Subject: Self-winding movement for our travel watch

Hello,

We make wristwatches for people who travel for work. We need a mechanical movement that winds itself on the wrist and shows hours, minutes, centre seconds, the date and a second time zone on a 24-hour hand. We will fit about 500,000 a year, and we aim to pay no more than 20 euros each.

The watch around it is settled. The case bore is 29.4 mm, and the movement must sit in it without rattle. The crown tube's axis lies 1.92 mm below the dial's underside, and our crowns have a 0.9 x 0.225 mm thread. The dial is 0.4 mm thick with a 2.7 mm centre hole. Its two 0.7 mm feet stand 13.1 mm from the centre, at 42 and 223.5 degrees anticlockwise from the crown, seen from the front. Our hands need seats of 2.20 mm (24-hour), 1.51 (hour), 0.88 (minute) and 0.20 (seconds).

Behind the dial's underside you have 6 mm. In front of it, nothing may stand higher than 2.6 mm. Please stay under 15 g.

One crown must do everything: wind, correct the date, move the 24-hour hand by whole hours, and set the time. It may pull out by 1 mm at most and must hold against a 20 N pull. We cut the stem to length, so it must come out and go back without dismantling the movement.

Fully wound, the watch should run for at least 40 hours off the wrist, and a day at a desk should keep it going. Once regulated, it should stay within 30 seconds a day. It lives in a closed, sealed case, but it gets dropped: plan for the 1 m fall of ISO 1413.

Please send us a proposal.

Regards,
Head of Product

**Design reasoning**

**Six millimetres, and a weight that has to swing**

The brief fixes the bore, stem height, dial feet and hand seats. What I can choose is how to share 6 mm between calendar, train and winding. The weight comes first, because it needs the most room.

A small rotor beside the barrel would save height. With a 6 mm radius and 3 mm of thickness, a brass half-disc has a moment of 2/3 x 6³ x 3 x 8.5e-6 x 9.81 = 0.036 N mm. A central rotor of 13.4 mm radius carries its mass at the rim: the weight gives 0.078 N mm, the rim behind it 0.021 and their 0.2 mm web 0.025, so 0.12 together. At full wind I expect about 6 N mm on the barrel. Through the winding gears that asks for 0.03 N mm without friction, and I estimate 0.08 with it. The small rotor fails at the same reduction, so the rotor is central. Tungsten would double the weight's moment, but brass is enough and the price decides for it.

The stack then runs, in depth below the dial seat: calendar to 0.9 mm, plate to 2.2, train bridge from 3.55 to 3.95, winding wheels to 4.2, automatic bridge to 5.0, rotor from 5.12 to 5.32 and its raised rim to 5.8. The weight hangs down round the train bridge, so it costs no height.

For the fit in the case I could make the brass plate full size. That adds about 1.8 g and brings 12 g close to 14, and hard brass gives no springy fit. I keep the plate at 27.4 mm and snap an acetal spacer round it. Its body is 29.36 mm and its crush ribs reach 29.46, so they bite in the 29.4 mm bore. It also carries the sockets for the dial feet.

**Running for 40 hours, with the seconds in the middle**

The barrel's 77 teeth drive 11 leaves on the centre pinion, so one barrel turn lasts 7 hours. The spring is 0.11 x 0.95 x 340 mm in a 10.2 mm drum. Lying on the wall it makes 12.2 coils, and wound on the 2.2 mm core 22.9. That is 10.7 turns, or 75 hours by geometry. I want that surplus, because the torque sags towards the end.

For centre seconds, the third wheel leads back to the middle: both its meshes have 3.7 mm centres, and the fourth arbor passes through the hollow centre pinion. Driving the hand from a wheel at the side would need another pinion and a friction spring. The ratios 64/8, 60/8 and 84/7 with a 15-tooth escape wheel give 8 x 7.5 x 12 x 30 = 21,600 beats an hour. At 28,800 the same balance at the same swing would take (4/3)³ = 2.4 times the power, which this spring and rotor don't have to spare.

The balance is a 9 mm nickel silver ring of about 9 mg cm², with a regulator to bring the rate in. Its 0.1 mm pivots run in bought shock settings, because of the fall.

**Winding from either swing**

A pair of reversing clutch wheels winds quickly, but needs more fine pieces. I use an eccentric and a two-clawed pawl lever on a 150-tooth saw wheel: one claw pushes on one stroke and the other pulls on the next. Price decides this too, and speed pays for it. At two whole teeth a stroke the ratchet wheel turns 9.6 x 7/55 x 32/50 = 0.78 degrees for each rotor turn, so a day's running takes about 1,600 rotor turns.

The saw wheel's outer jewel sits in the automatic bridge, and a small offset there tilts the wheel into its neighbours. So a steady pin beyond the wheel places this bridge, and 13.5 mm away a screw bush in a slot stops it from turning. The jewel lies between the two. The slot points at the pin and leaves 0.1 mm each way for scatter in the hole distance.

**One crown, three jobs**

The stem has three positions in 0.8 mm of pull. Pushed in, the clutch winds. Fully out, it sets the hands. At the first click a short square on the stem turns a corrector train. Its last wheel slides about 0.5 mm in a slot: one way it reaches the date ring, the other way the 24-hour train. A position of its own for each correction would mean three clicks in 1 mm, and a second corrector on the stem.

The 24-hour hand's wheel has a 24-point star, and a day wheel carries it round by a sprung detent. So the hand steps by whole hours while the watch runs on. The motion work gives 3 x 4 = 12:1 to the hour hand. One intermediate wheel then drives both the day wheel and the date driver once a day.

The setting lever's nose lies in a groove of the stem. It bears on one side only, up to 0.56 mm off the axis. So at 20 N the 0.5 mm groove core sees 20/0.196 = 102 MPa of tension and up to 20 x 0.56/0.0123 = 910 MPa of bending. At full pull the nose, 0.6 x 0.25 mm, also leans on the plate's bearing block with 14 N, 1.05 mm beyond the point where the stem pushes. That makes 14 x 1.05/0.015 = 980 MPa. Hardened steel yields near 1,400 MPa, so plain sections hold, but the groove's sharp corners raise its stress and must be rounded. A push on the lever's tab frees the stem.

**What half a million a year asks of the pieces**

Flat wheels, bridges, levers and springs are blanked from strip, with the bearing and pin holes reamed. The centre, third and fourth wheels are brass. Winding wheels are spring steel: at my 10 N mm design load the ratchet teeth carry 10/4.675 = 2.1 N, too much for thin brass teeth.

We have no hob below module 0.3, so pinions are moulded in 420 steel in one piece with their arbors, then hardened and ground on their seats. Barrel and hour wheel are turned from drawn toothed brass rod, and the plate is milled on both sides. The spacer and shipping crown are moulded in acetal, the date ring, date finger and sliding corrector in PA6.

I buy the mainspring, hairspring, jewels, shock settings, rotor bearing, dowel pins and screws. The sixteen screws come in four kinds and two threads.

**Putting it together**

Pins, jewels and the dial-side shock setting go into the plate first, then the stem with its wheels and levers. Centre wheel, barrel and escape wheel follow, then the centre bridge, third wheel, fork with its bridge, and the cock with the balance. After the fourth wheel comes the train bridge. Its crown wheel is already pressed on, so the crown pinion can't drop out. The ratchet wheel, click, reduction wheels and automatic bridge finish this side but for the rotor. On the dial side go the spacer, motion work, calendar and cover. Rotor and crown come last.

**Check against the brief**

- Case, stem, dial and hands: met. Ribs 29.46 mm in a 29.4 bore, stem axis at 1.92, thread 0.9 x 0.225, hand seats 2.20, 1.51, 0.88 and 0.20. Foot holes 0.7 at 13.1 mm, 42 and 223.5 degrees; 2.42 pipe in the dial's 2.7 hole.
- Depth 6 mm: met, 5.8 to the rotor's rim. Height in front 2.6 mm: met, 2.27.
- Mass 15 g: met, about 12 g.
- Crown travel 1 mm: met, 0.8. The date, the 24-hour hand by whole hours and the time are all set from it. The quick date step passes the jumper's crest by a small margin, so it is to be tested.
- 20 N pull: to be tested, after a sum with the groove's notch. The stem's groove and the lever's nose both reach about 1,000 MPa, and the thin nose must stay seated.
- Stem removal: it comes out by the tab. With the stem gone, its wheels can shift sideways in their slot, so that its point finds them again is to be tested; if it doesn't, the slot must be narrowed. Its thread allows cutting only between 20.4 and 22.5 mm from the centre, so the buyer must give the crown's place.
- 40 hours: 75 by geometry; the swing at 40 hours is to be tested.
- A day at a desk: to be tested. This is the weakest point, as 1,600 rotor turns is a lot for a quiet wrist. If it fails, a longer eccentric throw must take three teeth a stroke, for about 1,050.
- 30 seconds a day: to be tested.
- 1 m fall: to be tested. At 3,000 g the rotor's off-centre mass would load its 1.39 mm post with 0.12 x 3,000 = 360 N mm, or 360/0.26 = 1,400 MPa, and bend it. So the rotor lands first: in a fall on the back its raised rim meets the case back after 6 - 5.8 = 0.2 mm, and in a fall on the glass its weight meets a ridge on the plate after 0.15. The 0.2 mm web then bends over 9.7 mm with 3 x 110,000 x 0.2 x 0.2/9.7² = 140 MPa, and with about 300 at the narrow hub. There the web's own mass, 9 N at 3,000 g, adds some 4 N mm on 5.7 mm of width, or 4/0.038 = 105 MPa. That makes about 400, which is all that hard brass stands, so the hub may take a slight set and must be widened. The buyer must also confirm that the case back lies at 6 mm over the rim. The post gets about 20 N mm from both, or 20/0.26 = 77 MPa. In wear the rotor's own weight bends the web by less than 0.01 mm, but the bearing's tilt and wrist knocks must be added before the rim's 0.2 mm gap is shown to be enough.
- 20 euros: not costed; quotes must come before release. The brass weight, pawl lever, blanked wheels and moulded pieces serve it.

Some other weak spots stay open. The date finger is stiff, so the date mustn't be corrected near midnight; the buyer must agree to that, or the finger be sprung. Nothing stops the balance while the hands are set. The hairspring stud sits directly in the cock, so the beat can't be set by a carrier. The saw wheel clears the winding wheels by only 0.09 mm and the pawl lever clears them by 0.04, which its tilt on the eccentric can use up. So the lever must be thinned and guided, and both bridges need accurate jigs. One corrector stud ends level with the dial seat, so its head must be thinned to clear the dial.

design.py (build123d, millimetres) builds the pieces and their assembly, and ends with product, the parts list, where each made piece names the folder of its shop programs. Its other words: bodies: what moves as one, the first standing still; joins: how the copies of a body hold; joints: a tree, each at 0 in the pose drawn; stops: copies that meet at the end of a range; loops: pins that close a linkage; couples: gears, screws, belts and cables; followers: pushed along until they touch; springs: their two ends; order: each copy with the way it comes from, and how far; show: about six seconds of the product at work; stands: false if it is held, hung or bolted down; mounted: what a wall, door or bench holds; along: threaded on before the wire is fixed; pushed: stays until it is moved on; bends: pressed aside as the other moves; part_of: the larger machine; yearly: how many are made in a year; spec: the ratings, loads, sizes and flows of such a product. Part 1 of 2:

FILE: design.py
"""Self-winding watch movement with date and 24-hour hand. The stem points to +x.

Heights are measured from the dial seat, and a pair of heights is a span (bottom, top).
"""
from math import acos, cos, degrees, dist, radians, sin, atan2

from build123d import *


HEIGHT = 5.8  # dial seat to the back of the rotor's rim
PLAY, TIGHT, SNUG = 0.03, 0.02, 0.012  # running fit; press fits in soft metal and in hard strip
CENTRE = (0, 0)
CUT = Mode.SUBTRACT


def polar(r, angle, about=CENTRE):
    return about[0] + r * cos(radians(angle)), about[1] + r * sin(radians(angle))


def heading(p, q):
    return degrees(atan2(q[1] - p[1], q[0] - p[0]))


def turned(p, angle, about=CENTRE):
    return polar(dist(about, p), heading(about, p) + angle, about)


def apex(p, a, q, b):
    """The point a from p and b from q, left of the line from p to q."""
    c = dist(p, q)
    return polar(a, heading(p, q) + degrees(acos((a * a + c * c - b * b) / (2 * a * c))), p)


# Gears: (module, teeth, tooth form). A form is thickness, addendum and dedendum, in modules.
DRIVING, LEAF, EVEN, STOUT, STRONG = (1.5, 1.35, 1.55), (1.1, 0.65, 1.55), (1.35, 1.0, 1.55), (1.45, 1.05, 1.55), (1.45, 1.0, 1.25)


def pair(module, wheel, pinion, forms=(EVEN, EVEN)):
    return (module, wheel, forms[0]), (module, pinion, forms[1])


def apart(a, b):
    return a[0] * (a[1] + b[1]) / 2


def tip(g):
    return g[0] * (g[1] / 2 + g[2][1])


BARREL_TEETH, CENTRE_LEAVES = pair(0.15, 77, 11, (DRIVING, LEAF))  # 7 hours a turn
CENTRE_TEETH, THIRD_LEAVES = pair(3.7 / 36, 64, 8, (DRIVING, LEAF))
THIRD_TEETH, FOURTH_LEAVES = pair(3.7 / 34, 60, 8, (DRIVING, LEAF))
FOURTH_TEETH, ESCAPE_LEAVES = pair(0.08, 84, 7, (DRIVING, LEAF))
ESCAPE_TEETH = 15  # 21,600 beats an hour
MINUTE_TEETH, CANNON_LEAVES = pair(0.1, 45, 15)
HOUR_TEETH, MINUTE_LEAVES = pair(0.1, 48, 12)
INTERMEDIATE_TEETH, CLUTCH_TEETH = (0.1, 24, EVEN), 17
DATE_TEETH, DATE_LEAVES = pair(0.14, 48, 12)
DAY_TEETH, DAY_LEAVES = pair(0.12, 48, 12)
ZONE_TEETH, CORRECTOR_TEETH = pair(0.2, 24, 16, (STOUT, STOUT))
FIRST_CORRECTOR_TEETH, SLIDER_LEAVES = pair(0.2, 14, 9, (EVEN, STOUT))
RATCHET_TEETH, CROWN_TEETH = pair(0.17, 55, 31)
CROWN_LEAVES, WINDING_LEAVES = pair(0.17, 18, 12, (STRONG, STRONG))
ROTOR_TEETH, REDUCTION_TEETH = pair(0.16, 32, 50, (STOUT, STOUT))
REDUCTION_LEAVES = (0.17, 7, STRONG)

# Where the arbors stand
BALANCE = (-6.8, -0.6)
CROWN_WHEEL = (5.8, 0)
BARREL = apex(CENTRE, apart(BARREL_TEETH, CENTRE_LEAVES), CROWN_WHEEL, apart(RATCHET_TEETH, CROWN_TEETH))
THIRD = polar(apart(CENTRE_TEETH, THIRD_LEAVES), -57)
PALLET_TO_WHEEL, PALLET_TO_BALANCE = 2.65, 2.75  # straight-line lever escapement
ESCAPE = apex(CENTRE, apart(FOURTH_TEETH, ESCAPE_LEAVES), BALANCE, PALLET_TO_WHEEL + PALLET_TO_BALANCE)
LEVER_LINE = heading(ESCAPE, BALANCE)
PALLET = polar(PALLET_TO_WHEEL, LEVER_LINE, ESCAPE)
MINUTE = (apart(MINUTE_TEETH, CANNON_LEAVES), 0)
INTERMEDIATE = polar(apart(DAY_TEETH, DAY_LEAVES), 83)
DATE_DRIVER = polar(apart(DATE_TEETH, DATE_LEAVES), 167.5, INTERMEDIATE)
CORRECTOR = (6.05, 0)
ZONE_CORRECTOR = polar(apart(ZONE_TEETH, CORRECTOR_TEETH), -26)
SLIDER = apex(CORRECTOR, apart(CORRECTOR_TEETH, SLIDER_LEAVES), ZONE_CORRECTOR, apart(CORRECTOR_TEETH, SLIDER_LEAVES))
SLIDER_OUT = turned(SLIDER, 11, CORRECTOR)
FIRST_REDUCTION = polar(apart(ROTOR_TEETH, REDUCTION_TEETH), -73)
SECOND_REDUCTION = polar(apart(RATCHET_TEETH, REDUCTION_LEAVES), -27, BARREL)

# Main plate: diameters, and its levels from the dial side down
PLATE_D, PLATE_STEP_D, FLANGE = 27.4, 26.6, -1.4
FACE, RING_SEAT, WELL, FLOOR, BARREL_FLOOR, BACK, PAD, BLOCK, SEAT = -0.9, -0.97, -1.2, -1.5, -1.7, -2.2, -2.47, -2.85, -3.55
LOW_BRIDGE, BRIDGE, AUTO_BRIDGE, PAWL_GUARD = (-2.5, BACK), (-3.95, SEAT), (-5.0, -4.68), (-5.0, -4.47)

# Dial side
COVER_D, COVER, DIMPLE, LIP = 17.8, (-0.65, -0.5), 0.25, 0.2
RING_D, RING_BORE, RING, DAYS, RING_TIP_R, RING_TOOTH = 25.1, 18, (RING_SEAT, -0.3), 31, 8.25, 133.5
CALENDAR, HOUR_WHEEL, MINUTE_WHEEL = (FACE, -0.7), (FACE, -0.75), (-1.15, -1.0)
RING_TEETH = (RING_SEAT, COVER[0] - 0.1)  # the plastic pieces have 0.1 of end shake under the cover
GATE_R, GATE_POCKET_D, GATE_POCKET = 10.8, 2, (RING_SEAT, RING_SEAT + 0.2)  # in the date ring's underside
DAY_WHEEL, ZONE_WHEEL, CORRECTOR_WHEEL = (-0.65, -0.5), (-0.48, -0.15), (-0.48, -0.33)
SLIDER_TOP = -0.08  # clear of the dial
MINUTE_KEEPER, KEEPER_DEPTH = (4.95, 0), COVER[0] - MINUTE_WHEEL[1] - 0.05  # a dimple in the cover, under the corrector wheel
DATE_WHEEL, DATE_HUB = (-1.17, -1.02), (2.0, 1.6)  # hub: diameter, across flats
STAR_R, STAR_ROOT_R = 1.7, 1.57  # hourly detent under the 24-hour wheel
ZONE_PIPE_D, ZONE_BORE, HOUR_BORE, CANNON_BORE, SECONDS_BORE, SECONDS_GUIDE = 2.4, 1.55, 0.9, 0.8, 0.35, 0.42
ZONE_HAND, HOUR_HAND, MINUTE_HAND, SECONDS_HAND = (2.2, 1.0), (1.51, 1.6), (0.88, 2.1), (0.2, 2.27)  # standard hand seats: d, top
CANNON_FOOT, HOUR_RECESS, HOUR_FOOT, ZONE_RECESS = (1.02, -0.2), (1.1, -0.15), (1.72, 0.14), (1.8, 0.19)  # nested steps: d, top
STUD_HOLE, STUD_SHANK, CORRECTOR_BORE = 0.55, 0.5, 0.7
JUMPER_ANGLE = RING_TOOTH + 8.5 * 360 / DAYS
COVER_SCREWS = [(-0.35, 7.2), (4.7, 3.8), (4.95, -5.25), (-2.6, -5.0)]
COVER_PINS = [(2.6, 4.75), (3.3, -6.05)]
JUMPER_PINS = [COVER_PINS[1], (1.9, -5.3)]
SIGHT_HOLES = [((-2.9, -1.3), 1.2), ((-3.85, -3.25), 1.15), ((-1.3, -6.25), 0.85)]

# Spacer
CASE_D, RIM_D, RIM_BORE, SKIRT = 29.36, 28.5, 25.6, (-3.5, -0.6)
DIAL_FEET, FOOT_D = [polar(13.1, 42), polar(13.1, 223.5)], 2.2
SNAPS, SNAP_W, HOOK = [-36, -111, 143, 64], 3.4, BACK - 0.05
SLITS = [-14, -59, -92.5, -129, 165, 122, 81, 47]
RIBS, PIPS, RIB_R, RIB_D, PIP = [-22, -50, -99, -123, 157, 130, 75, 53], [-70, 110], 14.33, 0.8, 0.4

# Train and escapement, all
PIVOT_HOLE, WHEEL_BORE, CENTRE_BORE, CENTRE_HOLE, JEWEL_D, JEWEL_H = 0.3, 0.6, 1.0, 0.75, 1.0, 0.3
PIVOT, JEWEL_HOLE = PIVOT_HOLE - PLAY, JEWEL_D - TIGHT
CENTRE_WHEEL, THIRD_WHEEL, FOURTH_WHEEL = (-1.7, -1.58), (-2.85, -2.7), (-3.45, -3.3)
ESCAPE_WHEEL, FORK, GUARD, BALANCE_WHEEL, HAIRSPRING = (-1.92, -1.8), (-2.1, -1.98), (-1.72, -1.6), (-3.0, -2.6), (-3.25, -3.1)
ESCAPE_R, FORK_SWING, FORK_W, FORK_BORE, ROLLER_R, IMPULSE_D, STONE_L = 2.3, 8, 0.3, 0.5, 0.68, 0.3, 0.9
BALANCE_R, BALANCE_BORE, COLLET_BORE, COLLET_R, HAIRSPRING_R, HAIRSPRING_T, STUD_ANGLE, CURB_ANGLE = 4.5, 0.8, 0.6, 0.55, 2.5, 0.024, 263, 180
SHOCK_D, SHOCK_H, STUD_D, CURB_D, REGULATOR, REGULATOR_SWING = 2.0, 0.6, 0.6, 0.6, (-4.12, -3.97), 25
BALANCE_PIVOT, SHOCK_HOLE, IMPULSE_HOLE = 0.1, SHOCK_D - TIGHT, IMPULSE_D - 0.01
DRUM_D, DRUM_BORE, DRUM, BARREL_RIM, LID_D, DRUM_WALL, ARBOR_CORE = 10.9, 10.2, (-3.19, -1.78), (-2.12, -1.78), 10.4, 0.2, 2.2
ARBOR_HOLES = {"plate": 1.0, "drum": 1.4, "lid": 1.9, "bridge": 1.6}
RATCHET_HUB, CROWN_HUB = (1.5, 1.2), (1.3, 1.0)  # diameter, across flats
ARBOR_THREAD_END, CROWN_HOLE, CROWN_PINION = -2.6, 1.4, (-3.25, -2.93)

# Winding and setting, all; spans on the stem are x with the crown in
STEM_Z, STEM_HOLE, SQUARE, SQUARE_D, PULL = -1.92, 1.15, 0.7, 0.92, 0.8
STEM_D, STEM_THREAD_D, STEM_PITCH = STEM_HOLE - PLAY, 0.9, 0.225  # standard crown thread S0.9
CLUTCH, CLUTCH_NOSE, CLUTCH_GROOVE, CLUTCH_D, DOG = (5.9, 6.98), 5.1, (6.35, 6.78), 1.9, 0.22
WINDING_PINION, FIRST_CORRECTOR, SOCKET, SOCKET_LAND, WHEEL_SLOT = (7.22, 7.52), (7.6, 7.8), (7.55, 8.0), (7.7, 7.74), (7.2, 8.3)
STEM_END, SHORT_SQUARE, STEM_GROOVE, STEM_SHOULDER, STEM_THREAD = 4.3, (7.14, 7.4), (10.22, 10.98), 19.5, (20.4, 22.5)
LEVER, YOKE, DETENT = (PAD + 0.02, BACK), (-2.4, BACK), (-2.77, PAD)
LEVER_POST, YOKE_POST, LEVER_SWING = (11, -3), (6.6, -9), 7.6
LEVER_NOSE, DETENT_PIN, LEVER_TAIL = polar(3.6, 90 + LEVER_SWING, LEVER_POST), polar(3.4, 180 + LEVER_SWING, LEVER_POST), (7.5, -5.28)
YOKE_SPRING_PIN, YOKE_KEEPER, RELEASE_ANGLE = (-5.0, -11.7), (6.3, -4.2), 303
WINDING_WHEELS, CLICK, ROTOR_GEAR, ROTOR_WEB = (-4.2, -4.0), (-4.15, BRIDGE[0]), (-4.62, -4.47), (-5.32, -5.12)
THROW, ECCENTRIC_HOLE, PAWL, SAW, SAW_R, SAW_DEPTH, SAW_TEETH = 0.2, 1.1, (-4.44, -4.24), (-4.44, -4.29), 3.2, 0.09, 150
CLAWS = [k * 360 / SAW_TEETH for k in (45, 108)]  # where the pushing and the pulling claw lie on the saw teeth
ROTOR_R, WEIGHT_R, WEIGHT, POST_D = 13.4, 11.7, (ROTOR_WEB[1], -3.37), 1.6
ROTOR_RIM, RIDGE = (-HEIGHT, ROTOR_WEB[0]), (WEIGHT[1] + 0.15, BACK)  # in a fall the rotor lands on the case back or on the plate's ridge
BEARING_D, BEARING_SEAT, BEARING_BORE, BEARING, INNER_RING = 4, 3.99, 1.4, (ROTOR_WEB[0], -4.32), (-5.05, -4.32)
ROTOR_HALF, WEIGHT_PINS = 82, [polar((ROTOR_R + WEIGHT_R) / 2, a) for a in (-65, 0, 65)]
CROWN_D, CROWN, CROWN_COLLAR, CROWN_RIBS = 5.6, (19.7, 26.8), 18.6, 18

# Screws and pins on the back, all
THREAD, PITCH, SCREW_HOLE, SMALL_THREAD, SMALL_PITCH, HEAD_D, WIDE_HEAD_D = 0.8, 0.2, 0.9, 0.6, 0.15, 1.5, 2.2  # standard threads S0.8 and S0.6
PIN_D, PIN_L, LONG_PIN_L, PIN_HOLE, STEADY_HOLE = 0.5, 0.8, 1.1, 0.49, 0.51
TRAIN_SCREWS, TRAIN_PINS = [(9.7, 2.8), (2.9, -8.5), (-6.6, 7.6)], [(9.2, 4.6), (-5.1, 8.9)]
COCK_SCREW, COCK_PINS = (-7.6, -6.9), [(-6.2, -8.1), (-8.9, -5.8)]
CENTRE_SCREW, CENTRE_PINS = (0.3, -7.3), [(0.6, -5.7), (-4.1, 1.5)]
PALLET_SCREW, PALLET_PINS = (-4.5, -6.2), [(-5.3, -4.9), (-3.6, -7.4)]
AUTO_SCREWS, AUTO_SCREW_SEAT, AUTO_COUNTERBORE, BUSH_D, BUSH_ROOM = [(7.7, -5.7), (9.7, -2.2)], -4.7, 2.4, 1.5, 1.7
AUTO_FOOT_D, WHEEL_ROOM = 1.2, 0.15  # the automatic bridge's far foot, and its room beside the ratchet and saw wheels
AUTO_PIN = apex(BARREL, tip(RATCHET_TEETH) + WHEEL_ROOM + AUTO_FOOT_D / 2, SECOND_REDUCTION, SAW_R + WHEEL_ROOM + AUTO_FOOT_D / 2)
DETENT_SCREWS, CLICK_PINS = [(10.3, -6.0), (9.6, -7.7)], [(-7.5, 6.3), (-5.3, 7.7)]
BANKING_PINS = [polar(1.3, LEVER_LINE + side * (FORK_SWING + 18), PALLET) for side in (1, -1)]


# ---------------------------------------------------------------- features

def layer(sketch, span, mode=Mode.ADD):
    extrude(Plane.XY.offset(span[0]) * sketch, span[1] - span[0], dir=(0, 0, 1), mode=mode)


def rod(d, span, *places, mode=Mode.ADD):
    with Locations(*[(x, y, sum(span) / 2) for x, y in places or [CENTRE]]):
        Cylinder(d / 2, span[1] - span[0], mode=mode)


def bore(d, *places):
    rod(d, (-30, 30), *places, mode=CUT)


def steps(start, *stations):
    """A stepped shaft from start upward: each station is (diameter, its top)."""
    for d, top in stations:
        rod(d, (start, top))
        start = top


def spot(d, *places, mode=Mode.ADD):
    with Locations(*places or [CENTRE]):
        Circle(d / 2, mode=mode)


def outline(*corners, r=0):
    with BuildSketch() as s:
        add(Face(Wire.make_polygon(corners if Face(Wire.make_polygon(corners)).normal_at().Z > 0 else corners[::-1])))
        if r:
            fillet(s.vertices(), r)
    return s.sketch


def arm(*stations):
    """Circles (place, diameter) joined by their tangents."""
    with BuildSketch() as s:
        for p, d in stations:
            spot(d, p)
        for (p, d), (q, e) in zip(stations, stations[1:]):
            way, open_ = heading(p, q), degrees(acos((d - e) / 2 / dist(p, q)))
            add(outline(polar(d / 2, way - open_, p), polar(e / 2, way - open_, q), polar(e / 2, way + open_, q), polar(d / 2, way + open_, p)))
    return s.sketch


def sector(inner, outer, start, end, about=CENTRE):
    with BuildSketch() as s:
        with BuildLine():
            for r in (inner, outer):
                CenterArc(about, r, start, end - start)
            for a in (start, end):
                Line(polar(inner, a, about), polar(outer, a, about))
        make_face()
    return s.sketch


def around(edges, count):
    return Face(Wire([e.rotate(Axis.Z, k * 360 / count) for k in range(count) for e in edges]))


def gear(g):
    """Watch gearing: radial flanks under the pitch circle and ogival tips; a tooth lies on +x."""
    m, z, (thick, _, dedendum) = g
    r, root, half = m * z / 2, m * (z / 2 - dedendum), degrees(thick / z)
    with BuildLine() as tooth:
        for a in (-half, half):
            Line(polar(root, a), polar(r, a))
            TangentArc(polar(r, a), (tip(g), 0), tangent=polar(1, a))
        CenterArc(CENTRE, root, half, 360 / z - 2 * half)
    return around(tooth.edges(), z)


def star(count, *corners):
    """Teeth of straight flanks; a corner is (radius, angle)."""
    return outline(*[polar(r, a + k * 360 / count) for k in range(count) for r, a in corners])


def flatted(d, across, fit=0):
    with BuildSketch() as s:
        Circle((d + fit) / 2)
        Rectangle(2 * d, across + fit, mode=Mode.INTERSECT)
    return s.sketch


def spiral(inner, outer, count, thick, *terminal):
    """A strip wound clockwise outward from +x: half a turn on each radius, and half a turn that leads to the next."""
    radii = [inner + k * (outer - inner) / (count - 1) for k in range(count)] + list(terminal)
    halves = [(r, 180, 0) for r in radii] + [((r + s) / 2, 0, (s - r) / 2) for r, s in zip(radii, radii[1:])]
    return Sketch() + [sector(r - thick / 2, r + thick / 2, a, a + 180, (x, 0)) for r, a, x in halves]


def wheel(rim, span, hole, spokes=None):
    """A flat wheel; spokes are (count, width, radius under the rim)."""
    with BuildPart() as p:
        with BuildSketch() as s:
            add(rim)
            if spokes:
                count, width, r = spokes
                Circle(r, mode=CUT)
                Circle(hole / 2 + width)
                with PolarLocations(r / 2, count):
                    Rectangle(r, width)
        layer(s.sketch, span)
        bore(hole)
    return p.part


def keyed_wheel(g, span, d, across):
    with BuildPart() as p:
        layer(gear(g), span)
        layer(flatted(d, across), span, CUT)
    return p.part


def meshed(at, g, mate_at, mate, mate_angle=0):
    """The angle at which a gear's teeth fall between its mate's."""
    way = heading(mate_at, at)
    return way + 180 + (180 + (way - mate_angle) * mate[1]) / g[1]


# How the wheels stand
CORRECTOR_A = 180 / CORRECTOR_TEETH[1]
SLIDER_A = meshed(SLIDER, SLIDER_LEAVES, CORRECTOR, CORRECTOR_TEETH, CORRECTOR_A)
ZONE_CORRECTOR_A = meshed(ZONE_CORRECTOR, CORRECTOR_TEETH, SLIDER, SLIDER_LEAVES, SLIDER_A)
ZONE_A = meshed(CENTRE, ZONE_TEETH, ZONE_CORRECTOR, CORRECTOR_TEETH, ZONE_CORRECTOR_A)
INTERMEDIATE_A = meshed(INTERMEDIATE, DAY_LEAVES, CENTRE, DAY_TEETH, ZONE_A)
HOUR_A = meshed(CENTRE, HOUR_TEETH, INTERMEDIATE, INTERMEDIATE_TEETH, INTERMEDIATE_A)
DATE_A = meshed(DATE_DRIVER, DATE_TEETH, INTERMEDIATE, DATE_LEAVES, INTERMEDIATE_A) % 7.5 + 180
CROWN_A = 180 / CROWN_LEAVES[1]
RATCHET_A = meshed(BARREL, RATCHET_TEETH, CROWN_WHEEL, CROWN_TEETH, CROWN_A)
ECCENTRIC = polar(THROW, heading(FIRST_REDUCTION, SECOND_REDUCTION) + 90, FIRST_REDUCTION)
PAWL_A = heading(ECCENTRIC, SECOND_REDUCTION)
ESCAPE_A, ROTOR_A = LEVER_LINE - 30.5, 111


# ---------------------------------------------------------------- frame

PLATE_JEWELS = [THIRD, ESCAPE, PALLET]
PLATE_SCREWS = [*TRAIN_SCREWS, COCK_SCREW, CENTRE_SCREW, PALLET_SCREW, *DETENT_SCREWS]
PLATE_PINS = [*TRAIN_PINS, *COCK_PINS, *CENTRE_PINS, *PALLET_PINS, *BANKING_PINS, *COVER_PINS, JUMPER_PINS[1],
              MINUTE, INTERMEDIATE, DATE_DRIVER, LEVER_POST, YOKE_POST, YOKE_SPRING_PIN]
PLATE_BORES = [(CENTRE, CENTRE_HOLE), (BARREL, ARBOR_HOLES["plate"]), (BALANCE, SHOCK_HOLE),
               *[(p, JEWEL_HOLE) for p in PLATE_JEWELS], *[(p, PIN_HOLE) for p in PLATE_PINS]]
STEM_ENTRY, NOSE_W = 13.2, 0.6


def cock_foot():
    return arm((COCK_PINS[0], 1.5), (COCK_SCREW, 2.2), (COCK_PINS[1], 1.5))

def plate_blank():
    reach, release = LEVER_POST[0] - LEVER_NOSE[0] + NOSE_W / 2, polar(1.75, RELEASE_ANGLE, LEVER_POST)
    with BuildPart() as p:
        steps(BACK, (PLATE_D, FLANGE), (PLATE_STEP_D, RING_SEAT), (16, FACE))
        # Seats for the bridges and the setting lever spring, and the stem's bearing blocks, which stop the setting lever
        layer(arm((TRAIN_SCREWS[0], 2.2), (TRAIN_PINS[0], 1.5)), (SEAT, BACK))
        layer(arm((TRAIN_SCREWS[2], 2.2), (TRAIN_PINS[1], 1.5)), (SEAT, BACK))
        rod(2.2, (SEAT, BACK), TRAIN_SCREWS[1])
        layer(cock_foot(), (SEAT, BACK))
        layer(arm(*[(s, 1.8) for s in DETENT_SCREWS]), (PAD, BACK))
        for x0, x1, y1 in ((WHEEL_SLOT[1], LEVER_POST[0] - reach, 2.8), (LEVER_POST[0] + reach, STEM_ENTRY, 1.3)):
            layer(outline((x0, -1.1), (x1, -1.1), (x1, y1), (x0, y1), r=0.2), (BLOCK, BACK))
        # A ridge catches the rotor's weight in a fall on the glass; it leaves room for the setting lever and the yoke's spring
        for start, end in ((-4, 238), (265, 299)):
            layer(sector(12.75, 13.25, start, end), RIDGE)
        # Pockets for barrel, train, escapement and stem release
        rod(2 * tip(BARREL_TEETH) + 0.2, (SEAT, BARREL_FLOOR), BARREL, mode=CUT)
        rod(1.4, (BACK, BARREL_FLOOR), DATE_DRIVER, mode=CUT)
        for at, d in ((CENTRE, 7.1), (THIRD, 2), (ESCAPE, 5), (PALLET, 4.6), (BALANCE, 3)):
            rod(d, (BACK, FLOOR), at, mode=CUT)
        layer(arm((release, 2.4), (polar(2, -20, release), 2.4)), (BACK, BARREL_FLOOR), CUT)
        # Wells for the motion work and the calendar
        for at, g in ((CENTRE, CANNON_LEAVES), (MINUTE, MINUTE_TEETH), (INTERMEDIATE, INTERMEDIATE_TEETH), (DATE_DRIVER, DATE_TEETH)):
            rod(2 * tip(g) + 0.2, (WELL, FACE), at, mode=CUT)
        for d, z in ((3.5, RING_SEAT), (1.2, FLANGE)):
            layer(arm((SLIDER, d), (SLIDER_OUT, d)), (z, FACE), CUT)
        # Windows for the clutch and the wheels on the stem; notches for the stem and the dial feet
        layer(outline((4.1, -1.05), (8, -1.05), (8, 1.05), (4.1, 1.05), r=0.55), (SEAT, 0), CUT)
        layer(outline((WHEEL_SLOT[0], -2.1), (WHEEL_SLOT[1], -2.1), (WHEEL_SLOT[1], 2.1), (WHEEL_SLOT[0], 2.1), r=0.52), (SEAT, 0), CUT)
        layer(outline((STEM_ENTRY, -4), (15, -4), (15, 4), (STEM_ENTRY, 4)), (SEAT, 0), CUT)
        bore(FOOT_D + 0.1, *DIAL_FEET)
    return p.part


def make_main_plate():
    with BuildPart() as p:
        add(plate_blank())
        with Locations(Pos(11, 0, STEM_Z) * Rot(0, 90, 0)):
            Cylinder(STEM_HOLE / 2, 6, mode=CUT)
        bore(THREAD, *PLATE_SCREWS)
        bore(SMALL_THREAD, *COVER_SCREWS)
        for at, d in PLATE_BORES + SIGHT_HOLES:
            bore(d, at)
    return p.part


def snap_window(angle):
    with BuildPart() as p:
        with Locations(Pos(*polar(14, angle), (HOOK + FLANGE) / 2) * Rot(0, 0, round(angle / 90) * 90) * Pos(4, 0)):
            Box(14, SNAP_W, FLANGE - HOOK)
    return p.part


def make_spacer():
    hug, step = PLATE_D / 2 + 0.03, PLATE_STEP_D / 2 + 0.05
    with BuildPart() as p:
        with BuildSketch(Plane.XZ):
            add(outline((RIM_BORE / 2, 0), (RIM_D / 2, 0), (RIM_D / 2, SKIRT[1]), (CASE_D / 2, SKIRT[1]), (CASE_D / 2, SKIRT[0]),
                        (hug + 0.1, SKIRT[0]), (hug, HOOK), (hug, FLANGE), (step, FLANGE), (step, RING_SEAT), (RIM_BORE / 2, RING_SEAT)))
        revolve(axis=Axis.Z)
        # Four hooks snap under the plate; the window over each frees it from the mould
        for a in SNAPS:
            with BuildSketch(Plane.XZ.rotated((0, 0, a - 5))):
                add(outline((hug - 0.3, HOOK), (hug - 0.3, HOOK - 0.15), (hug + 0.1, HOOK - 0.9), (hug + 0.3, HOOK - 0.9), (hug + 0.3, HOOK)))
            revolve(axis=Axis.Z, revolution_arc=10)
            add(snap_window(a), mode=CUT)
        for a in SLITS:
            layer(sector(hug, 15, a - 1.9, a + 1.9), (SKIRT[0], FLANGE), CUT)
        # Crush ribs and pips seat it in the case
        rod(RIB_D, SKIRT, *[polar(RIB_R, a) for a in RIBS])
        with Locations(*[(*polar(RIB_R, a), SKIRT[0] - PIP / 2) for a in RIBS + PIPS]):
            Cone(RIB_D / 2 - 0.15, RIB_D / 2, PIP)
        # Stem notch, with the skirt kept short beside it
        layer(sector(hug, 15, -14, 14), (SKIRT[0], -2.6), CUT)
        layer(outline((13, -1.2), (15, -1.2), (15, 1.2), (13, 1.2)), (SKIRT[0], -1.25), CUT)
        layer(outline((14.1, -1.2), (15, -1.2), (15, 1.2), (14.1, 1.2)), (SKIRT[0], 0), CUT)
        # Sockets for the dial feet, which also key the spacer to the plate
        rod(FOOT_D, (BACK, RING_SEAT), *DIAL_FEET)
        rod(1.7, (RING_SEAT, 0), *DIAL_FEET, mode=CUT)
        rod(1.1, (RING_SEAT, 0), *[turned(f, a) for f, a in zip(DIAL_FEET, (5, -5))], mode=CUT)
        bore(0.7, *DIAL_FEET)
        # Marks and notches in the dial seat
        rod(1.1, (-0.3, 0), polar(13.8, -24), polar(13.8, 156), mode=CUT)
        rod(0.8, (-0.1, 0), polar(13.6, 11), mode=CUT)
        for a in (31.5, 180):
            layer(sector(12, 14.05, a - 1.9, a + 1.9), (-0.35, 0), CUT)
    return p.part


def bridge(shape, span, screws, pins, *holes):
    with BuildPart() as p:
        layer(shape, span)
        bore(SCREW_HOLE, *screws)
        bore(STEADY_HOLE, *pins)
        for at, d in holes:
            bore(d, at)
    return p.part


def make_train_bridge():
    with BuildSketch() as s:
        add(outline((-8.4, 12), (-8.4, 5.4), (-3.6, 3.2), (-1.7, 0), (-3.4, -2.9), (-2.6, -4.8), (0.2, -6.8), (1.4, -12), (13, -12), (13, 12), r=0.8))
        Circle(WEIGHT_R - 0.3, mode=Mode.INTERSECT)
    return bridge(s.sketch, BRIDGE, TRAIN_SCREWS, TRAIN_PINS, (CENTRE, POST_D), (BARREL, ARBOR_HOLES["bridge"]), (CROWN_WHEEL, CROWN_HOLE),
                  *[(p, JEWEL_HOLE) for p in (THIRD, ESCAPE, FIRST_REDUCTION, SECOND_REDUCTION)],
                  *[(p, PIN_HOLE) for p in (*CLICK_PINS, AUTO_PIN)], *[(p, BUSH_D) for p in AUTO_SCREWS])


def make_centre_bridge():  # its bearing lies between the two steady pins
    shape = arm((CENTRE_PINS[1], 1.4), (CENTRE, 1.8), (CENTRE_PINS[0], 1.8), (CENTRE_SCREW, 2))
    return bridge(shape, LOW_BRIDGE, [CENTRE_SCREW], CENTRE_PINS, (CENTRE, CENTRE_HOLE))


def make_pallet_bridge():
    shape = arm((PALLET, 1.8), (PALLET_PINS[0], 1.6), (PALLET_SCREW, 2), (PALLET_PINS[1], 1.4))
    return bridge(shape, LOW_BRIDGE, [PALLET_SCREW], PALLET_PINS, (PALLET, JEWEL_HOLE))


def make_balance_cock():
    notch = REGULATOR_SWING + 9.2  # its ends stop the regulator pin
    shape = cock_foot() + arm((BALANCE, 3.2), (COCK_SCREW, 2.1)) + sector(1, 3.1, CURB_ANGLE - notch - 20, STUD_ANGLE, BALANCE)
    shape -= sector(2, 3.3, CURB_ANGLE - notch, CURB_ANGLE + notch, BALANCE)
    return bridge(shape, BRIDGE, [COCK_SCREW], COCK_PINS, (BALANCE, SHOCK_HOLE), (polar(HAIRSPRING_R, STUD_ANGLE, BALANCE), STUD_D - TIGHT))


def automatic_bridge_blank():
    push, pull = [polar(SAW_R, PAWL_A + a, SECOND_REDUCTION) for a in CLAWS]
    with BuildPart() as p:
        layer(arm(*[(s, 3) for s in AUTO_SCREWS]), (AUTO_BRIDGE[0], BRIDGE[0]))
        layer(arm((FIRST_REDUCTION, 2), (AUTO_SCREWS[0], 2.8)), AUTO_BRIDGE)
        layer(arm((AUTO_SCREWS[1], 2.8), (pull, 2.4), (SECOND_REDUCTION, 2), (push, 1.4)), PAWL_GUARD)  # keeps both claws on the saw teeth
        rod(2 * (SAW_R + WHEEL_ROOM), (AUTO_BRIDGE[1], PAWL_GUARD[1]), SECOND_REDUCTION, mode=CUT)  # relieved over the saw wheel
        layer(arm((SECOND_REDUCTION, 2), (AUTO_PIN, 1)), AUTO_BRIDGE)
        rod(AUTO_FOOT_D, (AUTO_BRIDGE[0], BRIDGE[0]), AUTO_PIN)
    return p.part


def bush_slot():
    with BuildSketch() as s:
        SlotOverall(BUSH_ROOM, BUSH_D, rotation=heading(AUTO_SCREWS[0], AUTO_PIN))
    return s.sketch


def make_automatic_bridge():  # a steady pin beyond the saw wheel places it; the far bush, in a slot that points at the pin, keeps it from turning
    with BuildPart() as p:
        add(automatic_bridge_blank())
        rod(AUTO_COUNTERBORE, (AUTO_BRIDGE[0], AUTO_SCREW_SEAT), *AUTO_SCREWS, mode=CUT)
        bore(STEADY_HOLE, AUTO_PIN)
        layer(Pos(AUTO_SCREWS[0]) * bush_slot(), (AUTO_SCREW_SEAT, BRIDGE[0]), CUT)
        bore(BUSH_ROOM, AUTO_SCREWS[1])
        bore(JEWEL_HOLE, FIRST_REDUCTION, SECOND_REDUCTION)
    return p.part


BUSH_START, BUSH = AUTO_SCREW_SEAT + 0.05, [(BUSH_D - 0.015, BRIDGE[0]), (BUSH_D + TIGHT, SEAT), (1.9, SEAT + 0.2)]


def make_screw_bush():  # gives the automatic bridge's screw a full thread; one also lies in its slot
    with BuildPart() as p:
        steps(BUSH_START, *BUSH)
        bore(THREAD)
    return p.part


# ---------------------------------------------------------------- barrel and going train
# The shop has no hob under module 0.3, so pinions are moulded in steel with their arbors

def make_barrel():  # from drawn toothed rod
    with BuildPart() as p:
        rod(DRUM_D, DRUM)
        layer(gear(BARREL_TEETH), BARREL_RIM)
        rod(DRUM_BORE, (DRUM[0], DRUM[1] - DRUM_WALL), mode=CUT)
        rod(LID_D, (DRUM[0], DRUM[0] + DRUM_WALL), mode=CUT)
        bore(ARBOR_HOLES["drum"])
    return p.part


def make_barrel_lid():
    with BuildPart() as p:
        rod(LID_D + 2 * TIGHT, (DRUM[0], DRUM[0] + DRUM_WALL))
        bore(ARBOR_HOLES["lid"])
    return p.part


SPRING_ROOM = (DRUM[0] + DRUM_WALL + PLAY, DRUM[1] - DRUM_WALL - PLAY)
MAINSPRING_T, HOOK_R = 0.11, 0.75


def make_barrel_arbor():
    d = {name: hole - PLAY for name, hole in ARBOR_HOLES.items()}
    with BuildPart() as p:
        layer(flatted(*RATCHET_HUB, -PLAY), (WINDING_WHEELS[0] + 0.01, WINDING_WHEELS[1]))
        steps(WINDING_WHEELS[1], (d["bridge"], SEAT + PLAY), (d["lid"], SPRING_ROOM[0]), (ARBOR_CORE, SPRING_ROOM[1]),
              (d["drum"], BARREL_FLOOR - 0.01), (d["plate"], FACE - 0.1))
        layer(outline((HOOK_R, -0.02), (2, -0.02), (2, 0.16), (HOOK_R, 0.16)), (SPRING_ROOM[0] + 0.2, SPRING_ROOM[1]), CUT)  # the spring's hook lies here
        rod(THREAD, (WINDING_WHEELS[0], ARBOR_THREAD_END), mode=CUT)
    return p.part


def make_mainspring():
    inner, wall = (ARBOR_CORE + MAINSPRING_T) / 2, DRUM_BORE / 2
    with BuildPart() as p:
        layer(spiral(inner, wall - MAINSPRING_T / 2, 18, MAINSPRING_T), SPRING_ROOM)  # its last half turn is the slipping bridle
        layer(outline((HOOK_R, 0), (inner + MAINSPRING_T / 2, 0), (inner + MAINSPRING_T / 2, MAINSPRING_T), (HOOK_R, MAINSPRING_T)),
              (SPRING_ROOM[0] + 0.2, SPRING_ROOM[1]))
    return p.part


LOW_END, HIGH_END = FLOOR + 0.18, SEAT - 0.18  # pivots end at their cap jewels
TUBE_END, CENTRE_TOP, THIRD_LEAVES_END = LOW_BRIDGE[0] - PLAY, -0.8, -1.9


def make_centre_pinion():
    with BuildPart() as p:
        steps(TUBE_END, (CENTRE_HOLE - PLAY, BACK + 0.02))
        layer(gear(CENTRE_LEAVES), (BACK + 0.02, CENTRE_WHEEL[0]))
        steps(CENTRE_WHEEL[0], (CENTRE_BORE + TIGHT, FLOOR - 0.01), (CENTRE_HOLE - PLAY, CENTRE_TOP))
        bore(SECONDS_GUIDE)
    return p.part


def make_third_pinion():
    with BuildPart() as p:
        steps(HIGH_END, (PIVOT, -3.0), (WHEEL_BORE + TIGHT, THIRD_WHEEL[1]), (1.0, THIRD_LEAVES_END))
        layer(gear(THIRD_LEAVES), (THIRD_LEAVES_END, FLOOR - PLAY))
        steps(FLOOR - PLAY, (PIVOT, LOW_END))
    return p.part


def make_fourth_pinion():
    with BuildPart() as p:
        steps(BRIDGE[0], (SECONDS_BORE - PLAY, SEAT + PLAY), (WHEEL_BORE + TIGHT, FOURTH_WHEEL[1]))
        layer(gear(FOURTH_LEAVES), (FOURTH_WHEEL[1], TUBE_END - 0.01))
        steps(TUBE_END - 0.01, (SECONDS_BORE - PLAY, SECONDS_HAND[1] - 0.5), SECONDS_HAND)
    return p.part


def make_escape_pinion():
    with BuildPart() as p:
        steps(HIGH_END, (PIVOT, SEAT + PLAY))
        layer(gear(ESCAPE_LEAVES), (SEAT + PLAY, -3.15))
        steps(-3.15, (0.8, ESCAPE_WHEEL[0]), (WHEEL_BORE + SNUG, ESCAPE_WHEEL[1] + 0.02), (PIVOT, LOW_END))
    return p.part


def make_centre_wheel():
    return wheel(gear(CENTRE_TEETH), CENTRE_WHEEL, CENTRE_BORE, (4, 0.5, 2.6))


def make_third_wheel():
    return wheel(gear(THIRD_TEETH), THIRD_WHEEL, WHEEL_BORE, (4, 0.45, 2.6))


def make_fourth_wheel():
    return wheel(gear(FOURTH_TEETH), FOURTH_WHEEL, WHEEL_BORE, (4, 0.4, 2.8))


# ---------------------------------------------------------------- escapement and balance
# The fork has its staff at the origin and the balance on +x.

def make_escape_wheel():
    rim = star(ESCAPE_TEETH, (1.85, -13), (ESCAPE_R, -1), (ESCAPE_R, 0), (1.85, -5))
    return wheel(rim, ESCAPE_WHEEL, WHEEL_BORE, (4, 0.3, 1.5))


def pallet_corners(side):
    """Locking corner, let-off corner and slant of the entry (-1) or exit (1) stone, which span 2.5 teeth."""
    hub = (-PALLET_TO_WHEEL, 0)
    lock = turned(polar(ESCAPE_R, 30 * side - 4, hub), -4.5 * side)
    let_off = turned(polar(ESCAPE_R, 30 * side + 4, hub), (FORK_SWING - 1) * side)
    return lock, let_off, 30 * side - 4 + 14 - FORK_SWING * side  # 14 degrees of draw


def stone(side):
    lock, let_off, slant = pallet_corners(side)
    width = dist(lock, let_off) * sin(radians(heading(lock, let_off) - slant))
    heel = polar(STONE_L, slant, lock)
    return [lock, heel, polar(width, slant + 90, heel), let_off]


def make_pallet(side):
    with BuildPart() as p:
        layer(outline(*stone(side)), (FORK[0], ESCAPE_WHEEL[1]))
    return p.part


def make_pallet_fork():
    notch = (IMPULSE_D + PLAY) / 2
    with BuildSketch() as s:
        Circle(0.55)
        add(outline((0, -FORK_W / 2), (1.45, -FORK_W / 2), (1.75, -0.42), (2.2, -0.6), (2.25, -0.42), (2.07, -notch), (1.85, -notch),
                    (1.85, notch), (2.07, notch), (2.25, 0.42), (2.2, 0.6), (1.75, 0.42), (1.45, FORK_W / 2), (0, FORK_W / 2)))
        for side in (-1, 1):
            slant, (_, a, b, _) = pallet_corners(side)[2], stone(side)
            a, b = polar(0.25, slant - 90, a), polar(0.25, slant + 90, b)
            add(outline(polar(-0.65, slant, a), polar(0.28, slant, a), polar(0.28, slant, b), polar(-0.65, slant, b), r=0.1))
            add(arm((CENTRE, 0.5), (polar(0.1, slant, b if side < 0 else a), 0.36)))
            add(outline(*stone(side)), mode=CUT)
    return wheel(s.sketch, FORK, FORK_BORE)


def make_guard_finger():
    return wheel(arm((CENTRE, 1.0), ((0.7, 0), 0.28), ((2.35, 0), 0.2)), GUARD, FORK_BORE)

PALLET_STAFF_START = LOW_BRIDGE[0] + 0.05
PALLET_STAFF = [(PIVOT, BACK + 0.02), (0.8, FORK[0]), (FORK_BORE + TIGHT, FLOOR - 0.01), (PIVOT, WELL - 0.05)]

def make_pallet_staff():
    with BuildPart() as p:
        steps(PALLET_STAFF_START, *PALLET_STAFF)
    return p.part


ROLLER = (-2.42, FORK[0] - 0.08)
BALANCE_STAFF = [(BALANCE_PIVOT, SEAT - 0.04), (PIVOT, SEAT + 0.1), (COLLET_BORE, BALANCE_WHEEL[0] - 0.02), (BALANCE_BORE + TIGHT, BALANCE_WHEEL[1]),
                 (1.0, ROLLER[0]), (2.2, ROLLER[1]), (0.8, FLOOR - PLAY), (PIVOT, FLOOR + 0.04), (BALANCE_PIVOT, LOW_END)]


def make_balance_staff():  # with its double roller; the shoulders behind the pivots take a knock
    with BuildPart() as p:
        steps(HIGH_END, *BALANCE_STAFF)
        rod(0.5, (ROLLER[1], FLOOR), (0.48, 0), mode=CUT)  # the crescent lets the guard finger pass
        rod(IMPULSE_HOLE, ROLLER, (ROLLER_R, 0), mode=CUT)
    return p.part


def make_impulse_pin():
    with BuildPart() as p:
        rod(IMPULSE_D, (ROLLER[0], FORK[1] + PLAY), (ROLLER_R, 0))
    return p.part


def make_balance_wheel():  # 9 mg cm2
    with BuildSketch() as s:
        Circle(BALANCE_R)
    return wheel(s.sketch, BALANCE_WHEEL, BALANCE_BORE, (2, 0.5, BALANCE_R - 0.5))


def make_hairspring():  # 0.024 x 0.15, 101 long to the regulator pin, gives 3 Hz; its last half turn stands clear for that pin
    with BuildPart() as p:
        layer(spiral(COLLET_R, HAIRSPRING_R - 0.35, 11, HAIRSPRING_T, HAIRSPRING_R).mirror(Plane.XZ), HAIRSPRING)
        rod(0.2, (SEAT, HAIRSPRING[1]), (-HAIRSPRING_R, 0))
        rod(STUD_D, BRIDGE, (-HAIRSPRING_R, 0))  # the stud sits in the cock itself, with no carrier to set the beat
    return p.part


def make_collet():
    with BuildPart() as p:
        rod(2 * COLLET_R - HAIRSPRING_T, (HAIRSPRING[0] - 0.1, BALANCE_WHEEL[0] - 0.02))
        bore(COLLET_BORE - TIGHT)
    return p.part


REGULATOR_BORE = SHOCK_D - 0.06


def make_regulator(eye=REGULATOR_BORE):  # a split ring that grips the shock setting
    with BuildPart() as p:
        rod(2.4, REGULATOR)
        layer(arm((CENTRE, 0.6), ((HAIRSPRING_R, 0), 1.2)), REGULATOR)
        layer(outline((-2, -0.15), (0, -0.15), (0, 0.15), (-2, 0.15)), REGULATOR, CUT)
        bore(eye)
        bore(CURB_D, (HAIRSPRING_R, 0))
    return p.part


def make_regulator_pin():
    with BuildPart() as p:
        steps(REGULATOR[0], (CURB_D + SNUG, REGULATOR[1]), (0.8, HAIRSPRING[0] - 0.05), (0.28, HAIRSPRING[1] + 0.02))
        layer(outline((-0.025, -1), (0.025, -1), (0.025, 1), (-0.025, 1)), (HAIRSPRING[0] - 0.05, 0), CUT)
    return p.part


# ---------------------------------------------------------------- hands and calendar

CANNON_WAIST = (0.82, 0.8)


def cannon_slits():
    with BuildPart() as p:
        with Locations((0, 0, (WELL + CANNON_WAIST[1]) / 2)), PolarLocations(0.35, 3, 60):
            Box(0.7, 0.12, CANNON_WAIST[1] - WELL)
    return p.part


def make_cannon_pinion():  # three spring fingers grip the centre arbor, and are closed to slip at 0.2 N mm when the hands are set
    with BuildPart() as p:
        layer(gear(CANNON_LEAVES), (WELL + 0.02, FACE - 0.02))
        steps(FACE - 0.02, CANNON_FOOT, CANNON_WAIST, MINUTE_HAND)
        with BuildSketch() as grip:
            Circle(CANNON_BORE / 2)
            RegularPolygon((CENTRE_HOLE - PLAY) / 2 - 0.025, 3, major_radius=False, rotation=60, mode=Mode.INTERSECT)
        layer(grip.sketch, (WELL, CENTRE_TOP + 0.05), CUT)
        add(cannon_slits(), mode=CUT)
        bore(SECONDS_GUIDE)
    return p.part


def make_minute_wheel():
    return wheel(gear(MINUTE_TEETH), MINUTE_WHEEL, CENTRE_BORE)


def make_minute_pinion():
    with BuildPart() as p:
        steps(WELL + 0.02, (CENTRE_BORE + TIGHT, MINUTE_WHEEL[1]))
        layer(gear(MINUTE_LEAVES), (MINUTE_WHEEL[1], CALENDAR[1]))
        bore(STUD_HOLE)
    return p.part


def make_hour_wheel():  # from drawn toothed rod
    with BuildPart() as p:
        layer(gear(HOUR_TEETH), HOUR_WHEEL)
        steps(HOUR_WHEEL[1], HOUR_FOOT, HOUR_HAND)
        rod(HOUR_RECESS[0], (WELL, HOUR_RECESS[1]), mode=CUT)
        bore(HOUR_BORE)
    return p.part


def make_intermediate_date_wheel():  # steel, as plastic would not fill its teeth
    with BuildPart() as p:
        layer(gear(DATE_LEAVES), (WELL + 0.02, FACE))
        layer(gear(INTERMEDIATE_TEETH), CALENDAR)
        layer(gear(DAY_LEAVES), (CALENDAR[1], -0.2))
        rod(0.5, (-0.2, -0.15))
        rod(STUD_HOLE, (WELL, -0.6), mode=CUT)
    return p.part


def make_date_driving_wheel():  # too thin to mould in one with its finger
    return keyed_wheel(DATE_TEETH, DATE_WHEEL, *DATE_HUB)


def make_date_finger():  # stiff, not sprung, so the date must not be corrected near midnight
    with BuildPart() as p:
        layer(flatted(*DATE_HUB, 0.08), (WELL + 0.02, DATE_WHEEL[1]))
        steps(DATE_WHEEL[1], (3, RING_TEETH[1]), (2.3, COVER[1]))
        layer(arm(((1, 0), 1.4), ((2.6, 0), 0.3)), (RING_SEAT + 0.01, RING_TEETH[1]))
        bore(PIN_D + 0.1)
        rod(0.9, (-0.7, 0), mode=CUT)
    return p.part


def make_date_ring():
    with BuildPart() as p:
        rod(RING_D, RING)
        bore(RING_BORE)
        with BuildSketch() as teeth:
            with PolarLocations(0, DAYS, RING_TOOTH):
                add(arm(((RING_TIP_R + 0.1, 0), 0.2), ((RING_BORE / 2 + 0.3, 0), 0.9)))
        layer(teeth.sketch, RING_TEETH)
        rod(GATE_POCKET_D, GATE_POCKET, (GATE_R, 0), mode=CUT)  # the gate is cut back to this floor, clear of the plate
    return p.part


def make_date_jumper():  # its head is drawn 0.5 into the ring's teeth; a tooth climbs its short flank, and the long one ends the step
    with BuildPart() as p:
        layer(arm((JUMPER_PINS[1], 1.2), (JUMPER_PINS[0], 1.1), (polar(7.55, 292), 0.9)), HOUR_WHEEL)
        layer(sector(7.5, 7.7, JUMPER_ANGLE, 292), HOUR_WHEEL)
        layer(outline(*[polar(r, JUMPER_ANGLE + a) for r, a in ((7.5, -9), (8.4, -9), (9.2, 3), (8.3, 7.5), (7.5, 9))], r=0.1), HOUR_WHEEL)
        bore(STEADY_HOLE, *JUMPER_PINS)
    return p.part


ZONE_PIPE_START, ZONE_PIPE = HOUR_WHEEL[1] + 0.02, [(3.8, DAY_WHEEL[0] - 0.01), (ZONE_PIPE_D + TIGHT, 0.45), ZONE_HAND]


def make_zone_pipe():
    with BuildPart() as p:
        steps(ZONE_PIPE_START, *ZONE_PIPE)
        rod(ZONE_RECESS[0], (WELL, ZONE_RECESS[1]), mode=CUT)
        bore(ZONE_BORE)
    return p.part


def make_zone_wheel():
    with BuildPart() as p:
        layer(star(24, (STAR_ROOT_R, 0), (STAR_R, 6), (STAR_R, 9)), (DAY_WHEEL[0] - 0.01, ZONE_WHEEL[0]))
        layer(gear(ZONE_TEETH), ZONE_WHEEL)
        rod(3.3, (ZONE_WHEEL[1], ZONE_WHEEL[1] + 0.04))
        bore(ZONE_PIPE_D)
    return p.part


def make_day_wheel():  # rides on the star, and carries it by a detent on a spring arm, drawn 0.12 into it
    with BuildSketch() as s:
        add(gear(DAY_TEETH))
        Circle(STAR_R + 0.02, mode=CUT)
        add(sector(1, 2.45, -14, 140), mode=CUT)
        add(sector(1.92, 2.1, -5, 145))
        add(outline(polar(2.0, -6), polar(1.72, -8), (STAR_ROOT_R - 0.12, 0), polar(1.72, 8), polar(2.0, 6)))
    return wheel(s.sketch, DAY_WHEEL, 1)


def make_corrector_wheel():
    return wheel(gear(CORRECTOR_TEETH), CORRECTOR_WHEEL, CORRECTOR_BORE)


CORRECTOR_STUD = [(STUD_SHANK, COVER[1]), (CORRECTOR_BORE - PLAY, CORRECTOR_WHEEL[1] + 0.01), (1.0, -0.2)]


def make_corrector_stud(riveted=True):
    tail = ((0.95, COVER[0]),) if riveted else ()
    with BuildPart() as p:
        steps(COVER[0] - (0.24 if riveted else 0.87), *tail, *CORRECTOR_STUD)
    return p.part


def make_sliding_corrector():  # the corrector wheel swings it outward to the date ring, or back to the zone corrector
    with BuildPart() as p:
        steps(FLANGE + 0.05, (1.1, RING_SEAT + 0.02))
        layer(star(3, (0.95, -25), (1.62, -4), (1.62, 4), (0.95, 25), (0.95, 60)), (RING_SEAT + 0.02, RING_TEETH[1]))
        layer(gear(SLIDER_LEAVES), (RING_TEETH[1], -0.12))
        rod(1.15, (-0.12, SLIDER_TOP))
        rod(0.5, (SLIDER_TOP - 0.1, SLIDER_TOP), mode=CUT)
    return p.part


def cover_form(z):
    """All that lies under one face of the cover: raised round the 24-hour wheel, sunk for the screws."""
    with BuildPart() as p:
        rod(COVER_D + 4, (-2, z))
        for at, r in ((CENTRE, 3.4), (ZONE_CORRECTOR, 0.8)):
            with Locations((*at, z + LIP / 2)):
                Cone(r + LIP, r, LIP)
        with Locations(*[(*s, z - DIMPLE / 2) for s in COVER_SCREWS]):
            Cone(0.9, 0.9 + DIMPLE, DIMPLE, mode=CUT)
        layer(arm(((-4.4, -5.3), 0.6), ((-5.2, -6.7), 0.6)), (z - 0.07, z), CUT)  # keeps the jumper's head down
        with Locations((*MINUTE_KEEPER, z - KEEPER_DEPTH / 2)):  # keeps the minute wheel down in the clutch's teeth
            Cone(0.15, 0.15 + KEEPER_DEPTH, KEEPER_DEPTH, mode=CUT)
    return p.part


def cover_outline():
    with BuildSketch() as s:
        Circle(COVER_D / 2)
        for start, end in ((47, 70), (83, 103), (116, 144)):
            add(outline(polar(9.2, start - 2), polar(8.1, start + 2), polar(8.1, (start + end) / 2), polar(8.1, end - 2), polar(9.2, end + 2), polar(11, (start + end) / 2)), mode=CUT)
        add(outline((9, -2.4), (7.7, -1.7), (7.7, -1.2), (7.5, -1.1), (7.5, 1.1), (7.7, 1.2), (7.7, 2.4), (9, 3)), mode=CUT)
        add(outline((-7.3, -5.6), (-5.7, -5.5), (-3.9, -7.0), (-2.4, -7.6), (-1.6, -9.1), (-7, -9)), mode=CUT)
        # The window leaves three lips over the day wheel
        spot(5.6, mode=CUT)
        for start, end in ((162, 262), (294, 318), (352, 395)):
            add(sector(2, 3.7, start, end), mode=CUT)
        for at, d in (((-3.4, 0.35), 1.4), ((3.5, 1.15), 1.8), (THIRD, 1.2), (INTERMEDIATE, 2.1), (DATE_DRIVER, 2.5), (BALANCE, 2.5), (BARREL, 1.25), *SIGHT_HOLES):
            spot(d, at, mode=CUT)
        add(arm((SLIDER, 2.45), (SLIDER_OUT, 2.45)), mode=CUT)
        spot(SMALL_THREAD + 0.1, *COVER_SCREWS, mode=CUT)
        spot(0.6, *[polar(1.1, -10, s) for s in COVER_SCREWS], mode=CUT)
        spot(STUD_HOLE, *COVER_PINS, mode=CUT)
        spot(STUD_SHANK, CORRECTOR, ZONE_CORRECTOR, mode=CUT)
    return s.sketch


def make_cover():
    with BuildPart() as p:
        add(cover_form(COVER[1]))
        add(cover_form(COVER[0]), mode=CUT)
        layer(cover_outline(), (-2, 0), Mode.INTERSECT)
    return p.part


# ---------------------------------------------------------------- winding and setting
# Pieces on the stem are built along z, which is the movement's x.
# No stop lever brakes the balance while the hands are set
# At the first click the crown sets the date clockwise and the 24-hour hand anticlockwise

def square(across):
    return outline(*[(x * across / 2, y * across / 2) for x, y in ((1, 1), (-1, 1), (-1, -1), (1, -1))])


def face_teeth(count, inner, outer, *corners):
    for k in range(count):
        with BuildSketch(Plane.YZ.rotated((0, 0, k * 360 / count)).offset(inner)) as s:
            add(outline(*corners))
        extrude(s.sketch, outer - inner, dir=polar(1, k * 360 / count))


def dogs(z, way):
    """Saw teeth that drive when the crown turns clockwise, and ride over each other backwards."""
    face_teeth(6, 0.52, 0.82, (0.04 * way, z), (0.4 * way, z), (0.04 * way, z + DOG * way))


NECK_D = SQUARE - PLAY
LONG_SQUARE_END, STEM_GROOVE_D, STEM_WAIST_D, STEM_WAIST = 6.5, 0.5, 0.7, (13.9, 14.8)  # a blow on the crown snaps the stem at its waist, outside the plate
STEM = [(SQUARE_D, LONG_SQUARE_END), (NECK_D, SHORT_SQUARE[0]), (SQUARE_D, SHORT_SQUARE[1]), (NECK_D, WHEEL_SLOT[1]), (STEM_D, STEM_GROOVE[0]),
        (STEM_GROOVE_D, STEM_GROOVE[1]), (STEM_D, STEM_WAIST[0]), (STEM_WAIST_D, STEM_WAIST[1]), (STEM_D, STEM_SHOULDER), (STEM_THREAD_D, STEM_THREAD[1])]
